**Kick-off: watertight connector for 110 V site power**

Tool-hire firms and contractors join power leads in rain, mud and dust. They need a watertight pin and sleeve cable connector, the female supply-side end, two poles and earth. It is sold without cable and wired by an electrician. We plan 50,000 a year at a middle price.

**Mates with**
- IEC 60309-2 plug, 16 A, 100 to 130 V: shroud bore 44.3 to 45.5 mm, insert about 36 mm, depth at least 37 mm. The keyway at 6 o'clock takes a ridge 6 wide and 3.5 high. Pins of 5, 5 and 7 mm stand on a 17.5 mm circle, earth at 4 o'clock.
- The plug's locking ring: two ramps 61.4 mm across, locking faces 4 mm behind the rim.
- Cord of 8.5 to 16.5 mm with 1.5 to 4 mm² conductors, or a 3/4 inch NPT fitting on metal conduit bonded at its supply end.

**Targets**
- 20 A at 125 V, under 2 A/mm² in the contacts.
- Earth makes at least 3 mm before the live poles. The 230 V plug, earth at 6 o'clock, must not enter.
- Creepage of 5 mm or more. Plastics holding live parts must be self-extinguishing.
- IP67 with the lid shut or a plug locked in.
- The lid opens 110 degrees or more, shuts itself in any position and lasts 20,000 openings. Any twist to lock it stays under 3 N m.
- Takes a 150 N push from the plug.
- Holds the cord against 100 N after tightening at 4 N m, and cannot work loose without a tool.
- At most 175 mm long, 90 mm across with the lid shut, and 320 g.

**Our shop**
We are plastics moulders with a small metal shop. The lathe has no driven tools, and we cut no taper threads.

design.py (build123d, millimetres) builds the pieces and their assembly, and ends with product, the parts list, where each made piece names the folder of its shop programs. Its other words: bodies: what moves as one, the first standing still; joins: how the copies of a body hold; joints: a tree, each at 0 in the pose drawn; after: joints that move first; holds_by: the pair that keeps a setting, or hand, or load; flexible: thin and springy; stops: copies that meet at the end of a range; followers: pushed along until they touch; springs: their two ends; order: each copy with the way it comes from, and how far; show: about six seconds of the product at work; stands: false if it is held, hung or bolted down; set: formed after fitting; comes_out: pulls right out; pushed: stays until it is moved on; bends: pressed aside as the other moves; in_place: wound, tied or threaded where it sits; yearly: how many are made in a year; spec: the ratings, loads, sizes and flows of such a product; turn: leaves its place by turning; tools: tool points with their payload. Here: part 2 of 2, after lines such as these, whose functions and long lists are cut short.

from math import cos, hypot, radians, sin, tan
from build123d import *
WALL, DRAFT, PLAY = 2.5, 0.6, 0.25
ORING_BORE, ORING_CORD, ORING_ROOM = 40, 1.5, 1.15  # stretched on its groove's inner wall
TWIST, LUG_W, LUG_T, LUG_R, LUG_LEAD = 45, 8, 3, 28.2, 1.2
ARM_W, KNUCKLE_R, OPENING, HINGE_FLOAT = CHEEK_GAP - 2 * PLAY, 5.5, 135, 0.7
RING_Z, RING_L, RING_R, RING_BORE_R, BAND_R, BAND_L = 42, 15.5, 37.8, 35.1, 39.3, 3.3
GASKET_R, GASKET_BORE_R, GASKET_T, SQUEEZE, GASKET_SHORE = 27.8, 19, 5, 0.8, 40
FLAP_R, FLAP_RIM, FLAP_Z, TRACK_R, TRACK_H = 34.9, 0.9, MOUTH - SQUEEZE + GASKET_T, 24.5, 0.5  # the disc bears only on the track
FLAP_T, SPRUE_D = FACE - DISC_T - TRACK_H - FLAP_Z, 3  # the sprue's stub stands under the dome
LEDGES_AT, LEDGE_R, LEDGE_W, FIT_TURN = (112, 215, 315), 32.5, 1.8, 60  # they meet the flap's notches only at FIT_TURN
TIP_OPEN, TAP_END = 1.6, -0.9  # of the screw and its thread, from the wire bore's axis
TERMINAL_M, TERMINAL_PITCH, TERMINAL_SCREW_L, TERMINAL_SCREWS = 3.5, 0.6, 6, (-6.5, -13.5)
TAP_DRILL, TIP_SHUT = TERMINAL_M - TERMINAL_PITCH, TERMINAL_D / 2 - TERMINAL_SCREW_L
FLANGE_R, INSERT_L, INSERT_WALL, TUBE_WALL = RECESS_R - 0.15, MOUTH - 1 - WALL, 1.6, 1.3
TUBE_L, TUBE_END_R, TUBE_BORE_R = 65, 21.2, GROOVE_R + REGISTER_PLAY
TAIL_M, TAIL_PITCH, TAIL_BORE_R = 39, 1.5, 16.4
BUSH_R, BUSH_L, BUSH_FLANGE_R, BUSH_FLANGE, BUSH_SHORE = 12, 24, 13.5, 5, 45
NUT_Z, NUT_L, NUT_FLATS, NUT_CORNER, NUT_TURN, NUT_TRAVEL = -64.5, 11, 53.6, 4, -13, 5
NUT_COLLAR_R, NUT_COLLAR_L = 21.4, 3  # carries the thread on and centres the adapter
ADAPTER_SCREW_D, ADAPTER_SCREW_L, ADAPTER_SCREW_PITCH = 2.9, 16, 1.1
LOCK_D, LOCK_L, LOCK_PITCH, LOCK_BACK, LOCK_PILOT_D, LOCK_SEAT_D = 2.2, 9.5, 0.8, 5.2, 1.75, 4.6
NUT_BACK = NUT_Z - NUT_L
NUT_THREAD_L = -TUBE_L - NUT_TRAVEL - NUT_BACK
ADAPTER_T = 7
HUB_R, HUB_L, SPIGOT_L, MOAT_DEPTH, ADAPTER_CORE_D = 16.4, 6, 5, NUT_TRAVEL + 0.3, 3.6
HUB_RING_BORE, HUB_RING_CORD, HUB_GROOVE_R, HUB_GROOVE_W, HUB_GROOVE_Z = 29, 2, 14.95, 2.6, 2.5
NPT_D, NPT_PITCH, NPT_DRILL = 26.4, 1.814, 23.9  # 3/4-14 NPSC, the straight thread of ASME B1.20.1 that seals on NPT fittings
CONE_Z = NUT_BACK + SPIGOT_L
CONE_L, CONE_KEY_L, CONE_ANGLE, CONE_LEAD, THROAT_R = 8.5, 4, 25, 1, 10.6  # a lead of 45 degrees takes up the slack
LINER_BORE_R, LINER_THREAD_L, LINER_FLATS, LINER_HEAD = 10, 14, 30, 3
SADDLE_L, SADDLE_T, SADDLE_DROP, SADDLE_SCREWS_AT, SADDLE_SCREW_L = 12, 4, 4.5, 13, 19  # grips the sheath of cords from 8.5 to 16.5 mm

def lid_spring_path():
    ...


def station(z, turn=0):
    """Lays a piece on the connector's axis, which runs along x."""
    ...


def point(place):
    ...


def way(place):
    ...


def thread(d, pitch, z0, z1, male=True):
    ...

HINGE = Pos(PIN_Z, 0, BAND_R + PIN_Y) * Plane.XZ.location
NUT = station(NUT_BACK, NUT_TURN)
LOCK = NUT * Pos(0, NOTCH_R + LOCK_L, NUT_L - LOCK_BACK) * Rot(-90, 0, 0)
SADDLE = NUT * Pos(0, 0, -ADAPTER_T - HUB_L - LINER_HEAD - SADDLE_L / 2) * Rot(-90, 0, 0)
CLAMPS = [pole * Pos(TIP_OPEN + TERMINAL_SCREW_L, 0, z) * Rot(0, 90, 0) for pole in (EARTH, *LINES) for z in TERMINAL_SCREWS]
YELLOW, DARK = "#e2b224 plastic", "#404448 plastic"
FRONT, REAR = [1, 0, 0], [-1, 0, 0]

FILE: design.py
SPRING_TIPS = [point(HINGE * Pos(lid_spring_path() @ end)) for end in (0, 1)]
NUT_RANGE = 360 * NUT_TRAVEL / TAIL_PITCH
CLAMP_RANGE = 360 * (TIP_OPEN - TIP_SHUT) / TERMINAL_PITCH
TAIL_THREAD = thread(TAIL_M, TAIL_PITCH, NUT_BACK, -TUBE_L)
NUT_THREAD = thread(TAIL_M, TAIL_PITCH, -NUT_COLLAR_L, NUT_THREAD_L, male=False)
ENTRY_THREAD = thread(NPT_D, NPT_PITCH, -ADAPTER_T - HUB_L, SPIGOT_L, male=False)
LINER_THREAD = thread(NPT_D, NPT_PITCH, 0, LINER_THREAD_L)

product = {
    "name": "Watertight pin and sleeve connector, 16/20 A, 2P+E",
    "yearly": 50000,
    "pieces": {
        "Front housing": {"folder": "front_housing", "material": "PA6 V0", "finish": YELLOW},
        "Rear housing": {"folder": "rear_housing", "material": "PA6 V0", "finish": DARK, "threads": [TAIL_THREAD]},
        "Contact carrier": {"folder": "contact_carrier", "material": "PA6-GF30 V0", "finish": DARK},
        "Terminal cover": {"folder": "terminal_cover", "material": "PA6-GF30 V0", "finish": DARK},
        "Earth sleeve": {"folder": "earth_sleeve", "material": "brass C360", "finish": "nickel"},
        "Line sleeve": {"folder": "line_sleeve", "material": "brass C360", "finish": "nickel"},
        "Earth spring": {"folder": "earth_spring", "material": "stainless spring steel 301", "finish": "stainless steel", "flexible": True},
        "Line spring": {"folder": "line_spring", "material": "stainless spring steel 301", "finish": "stainless steel", "flexible": True},
        "Hinge arm": {"folder": "hinge_arm", "material": "PA6 V0", "finish": DARK, "set": True},
        "Lid gasket": {"folder": "lid_gasket", "material": "rubber EPDM", "shore_a": GASKET_SHORE, "finish": "black rubber"},
        "Locking ring": {"folder": "locking_ring", "material": "PA6 V0", "finish": DARK, "set": True},
        "Lid disc": {"folder": "lid_disc", "material": "PA6 V0", "finish": YELLOW},
        "Hinge pin": {"folder": "hinge_pin", "material": "stainless steel 304", "finish": "stainless steel", "set": True},
        "Lid spring": {"folder": "lid_spring", "material": "stainless spring steel 301", "finish": "stainless steel"},
        "Cable bushing": {"folder": "cable_bushing", "material": "rubber CR", "shore_a": BUSH_SHORE, "finish": "black rubber"},
        "Inner bushing": {"folder": "inner_bushing", "material": "rubber CR", "shore_a": BUSH_SHORE, "finish": "black rubber"},
        "Second inner bushing": {"folder": "second_inner_bushing", "material": "rubber CR", "shore_a": BUSH_SHORE, "finish": "black rubber"},
        "Third inner bushing": {"folder": "third_inner_bushing", "material": "rubber CR", "shore_a": BUSH_SHORE, "finish": "black rubber"},
        "Collet": {"folder": "collet", "material": "PA6", "finish": DARK, "flexible": True},
        "Cone ring": {"folder": "cone_ring", "material": "acetal (POM)", "finish": DARK},
        "Gland nut": {"folder": "gland_nut", "material": "PA6 V0", "finish": DARK, "threads": [NUT_THREAD]},
        "Conduit adapter": {"folder": "conduit_adapter", "material": "aluminium A380", "finish": "aluminium", "threads": [ENTRY_THREAD]},
        "Entry liner": {"folder": "entry_liner", "material": "PA6 V0", "finish": DARK, "threads": [LINER_THREAD]},
        "Cord saddle": {"folder": "cord_saddle", "material": "PA6-GF30 V0", "finish": DARK},
        "Housing seal": {"bought": f"ORING {ORING_BORE}x{ORING_CORD}", "material": "rubber NBR"},
        "Adapter seal": {"bought": f"ORING {HUB_RING_BORE}x{HUB_RING_CORD}", "material": "rubber NBR"},  # fitted with silicone grease
        "Threaded insert": {"bought": "INSERT M3x6"},
        "Housing screw": {"bought": "ISO7045 M3x10", "material": "stainless steel 304", "finish": "stainless steel"},
        "Adapter screw": {"bought": "flat-ended tapping screw ISO 7049 ST2.9x16-F", "material": "stainless steel 304", "finish": "stainless steel",
                          "threads": [thread(ADAPTER_SCREW_D, -ADAPTER_SCREW_PITCH, 0, -ADAPTER_SCREW_L)]},
        "Saddle screw": {"bought": "flat-ended tapping screw ISO 7049 ST2.9x19-F", "material": "stainless steel 304", "finish": "stainless steel",
                         "threads": [thread(ADAPTER_SCREW_D, -ADAPTER_SCREW_PITCH, 0, -SADDLE_SCREW_L)]},
        "Terminal screw": {"bought": "slotted cheese head screw ISO 1207 M3.5x6", "material": "steel", "finish": "zinc steel",
                           "threads": [thread(TERMINAL_M, TERMINAL_PITCH, 0, -TERMINAL_SCREW_L)]},
        "Locking screw": {"bought": "flat-ended tapping screw ISO 7049 ST2.2x9.5-F", "material": "stainless steel 304", "finish": "stainless steel",
                          "threads": [thread(LOCK_D, -LOCK_PITCH, 0, -LOCK_L)]},
    },
    "bodies": {
        "housing": ["Front housing-1"],
        "arm": ["Hinge arm-1", "Lid gasket-1"],
        "cap": ["Locking ring-1", "Lid disc-1"],
        "nut": ["Gland nut-1", "Conduit adapter-1", "Adapter screw-1", "Adapter screw-2", "Adapter seal-1", "Entry liner-1",
                "Cord saddle-1", "Saddle screw-1", "Saddle screw-2"],
        "cone": ["Cone ring-1"],
        "lock": ["Locking screw-1"],
        **{f"clamp {n}": [f"Terminal screw-{n}"] for n, _ in enumerate(CLAMPS, 1)},
    },
    "joins": [
        ["Lid disc-1", "Locking ring-1", "weld"],
        ["Hinge arm-1", "Lid gasket-1", "stake"],
        ["Hinge pin-1", "Front housing-1", "stake"],
        ["Threaded insert-1", "Front housing-1", "press"],
        ["Threaded insert-2", "Front housing-1", "press"],
        ["Terminal cover-1", "Contact carrier-1", "snap"],
        ["Earth spring-1", "Earth sleeve-1", "snap"],
        ["Line spring-1", "Line sleeve-1", "snap"],
        ["Line spring-2", "Line sleeve-2", "snap"],
    ],
    "joints": [
        # the knuckle also floats a little on its pin
        {"name": "lid", "type": "hinge", "on": "housing", "moves": "arm", "at": point(HINGE), "axis": way(HINGE),
         "range": [0, OPENING], "after": {"twist": TWIST}},
        # as the lugs run off the ramps the gasket relaxes and lifts the whole lid by its squeeze
        {"name": "twist", "type": "hinge", "on": "arm", "moves": "cap", "at": point(station(FLAP_Z + FLAP_T / 2)), "axis": FRONT,
         "range": [0, TWIST], "holds_by": ["Locking ring-1", "Front housing-1"]},
        {"name": "gland", "type": "screw", "on": "housing", "moves": "nut", "at": point(NUT), "axis": FRONT, "pitch": TAIL_PITCH,
         "range": [-360 * NUT_THREAD_L / TAIL_PITCH, NUT_RANGE], "comes_out": True,
         "after": {"nut lock": 5 * 360}, "holds_by": ["Locking screw-1", "Rear housing-1"]},
        {"name": "cone", "type": "slide", "on": "housing", "moves": "cone", "at": point(station(CONE_Z + CONE_L - CONE_KEY_L / 2)), "axis": FRONT,
         "range": [-NUT_THREAD_L, NUT_TRAVEL], "comes_out": True},
        # at 0 the flat tip stands on the plain floor of one of the tail's notches, between its walls
        {"name": "nut lock", "type": "screw", "on": "nut", "moves": "lock", "at": point(LOCK), "axis": way(LOCK), "pitch": LOCK_PITCH,
         "range": [0, 360 * LOCK_L / LOCK_PITCH], "comes_out": True},
        # worked with the rear housing off, when they can also be unscrewed right out
        *[{"name": f"terminal {n}", "type": "screw", "on": "housing", "moves": f"clamp {n}", "at": point(place), "axis": way(place),
           "pitch": TERMINAL_PITCH, "range": [-CLAMP_RANGE, 0]} for n, place in enumerate(CLAMPS, 1)],
    ],
    "stops": [
        {"joint": "lid", "at": OPENING, "between": ["Hinge arm-1", "Front housing-1"]},
        {"joint": "twist", "at": 0, "between": ["Locking ring-1", "Front housing-1"]},
        {"joint": "twist", "at": TWIST, "between": ["Lid disc-1", "Hinge arm-1"]},
        {"joint": "gland", "at": NUT_RANGE, "between": ["Gland nut-1", "Rear housing-1"]},
    ],
    "springs": [{"copy": "Lid spring-1", "from": ["housing", SPRING_TIPS[0]], "to": ["arm", SPRING_TIPS[1]]}],
    "followers": [{"joint": "cone", "between": ["Cone ring-1", "Conduit adapter-1"], "pushed": True}],
    "bends": [["Collet-1", "Cone ring-1"]],  # its fingers in turn squeeze the bushings on the cable
    "order": [
        {"put": ["Front housing-1"]},
        {"put": ["Threaded insert-1", "Threaded insert-2"], "from": REAR, "travel": 10},
        {"group": "flap", "steps": [
            {"put": ["Hinge arm-1"]},
            {"put": ["Lid gasket-1"], "from": REAR, "travel": 40},
            {"put": ["Lid spring-1"], "from": REAR, "travel": 20}]},
        {"put": ["@flap"], "from": FRONT, "travel": 40},
        {"put": ["Hinge pin-1"], "from": way(HINGE), "travel": 30},
        {"put": ["Locking ring-1"], "turn": {"at": point(station(RING_Z)), "axis": FRONT, "angle": FIT_TURN}, "from": FRONT, "travel": 20},
        {"put": ["Lid disc-1"], "from": FRONT, "travel": 10},
        *[{"group": contact, "steps": [{"put": [contact]}, {"put": [contact.replace("sleeve", "spring")], "in_place": "opened"}]}
          for contact in ("Earth sleeve-1", "Line sleeve-1", "Line sleeve-2")],
        {"group": "insert", "steps": [
            {"put": ["Contact carrier-1"]},
            *[{"put": [contact], "from": REAR, "travel": 45} for contact in ("@Earth sleeve-1", "@Line sleeve-1", "@Line sleeve-2")],
            {"put": ["Terminal cover-1"], "from": REAR, "travel": 30},
            *[{"put": [f"Terminal screw-{n}"], "from": way(place), "travel": 12} for n, place in enumerate(CLAMPS, 1)]]},
        {"put": ["@insert"], "from": REAR, "travel": 55},
        {"put": ["Housing seal-1"], "from": REAR, "travel": 25},
        {"put": ["Rear housing-1"], "from": REAR, "travel": 25},
        {"put": ["Housing screw-1", "Housing screw-2"], "from": REAR, "travel": 30},
        {"group": "bushings", "steps": [
            {"put": ["Cable bushing-1"]},
            *[{"put": [inner], "from": FRONT, "travel": 25} for inner in ("Inner bushing-1", "Second inner bushing-1", "Third inner bushing-1")]]},
        {"put": ["@bushings"], "from": REAR, "travel": 40},
        {"put": ["Collet-1"], "from": REAR, "travel": 35},
        {"put": ["Cone ring-1"], "from": REAR, "travel": 20},
        {"group": "nut", "steps": [
            {"put": ["Conduit adapter-1"]},
            {"put": ["Adapter seal-1"], "from": FRONT, "travel": 10},
            {"put": ["Gland nut-1"], "from": FRONT, "travel": 10},
            {"put": ["Adapter screw-1", "Adapter screw-2"], "from": REAR, "travel": 25},
            {"put": ["Entry liner-1"], "from": REAR, "travel": 20},
            {"put": ["Cord saddle-1"], "from": way(SADDLE), "travel": 20},
            {"put": ["Saddle screw-1", "Saddle screw-2"], "from": way(SADDLE), "travel": 25}]},
        {"put": ["@nut"], "from": REAR, "travel": 20},
        {"put": ["Locking screw-1"], "from": way(LOCK), "travel": 12},
    ],
    "show": [
        {"move": {"twist": TWIST}, "seconds": 1},
        {"move": {"lid": OPENING}, "seconds": 2.5},
        {"move": {"lid": 0}, "seconds": 1.5},
        {"move": {"twist": 0}, "seconds": 1},
    ],
    "stands": False,
    "spec": {
        # the socket is the 100-130 V kind, earth at 4 o'clock; the entry takes NPT fittings in a straight thread
        "mates": [["Contact carrier-1", "CEE 16 3 socket", point(station(WALL + INSERT_L)), FRONT], ["Conduit adapter-1", "3/4 NPT"]],
        # a plug is freed by the twist of its own ring, which is no part of the connector
        "swap": {"pull": REAR, "grip": "Rear housing-1", "live": False, "tools": False},
        # ka holds behind the supply's 20 A fuse; ip with a cable in the gland and the lid or a plug locked
        "volts": 125, "amps": 20, "hz": 60, "ka": 10, "watts_lost": 0.8, "ip": 67, "grams": 288,
        "loads": [{"on": "Contact carrier-1", "newtons": 150, "way": REAR, "at": point(station(WALL + INSERT_L))},
                  {"joint": "twist", "newton_metres": 3}],
    },
}
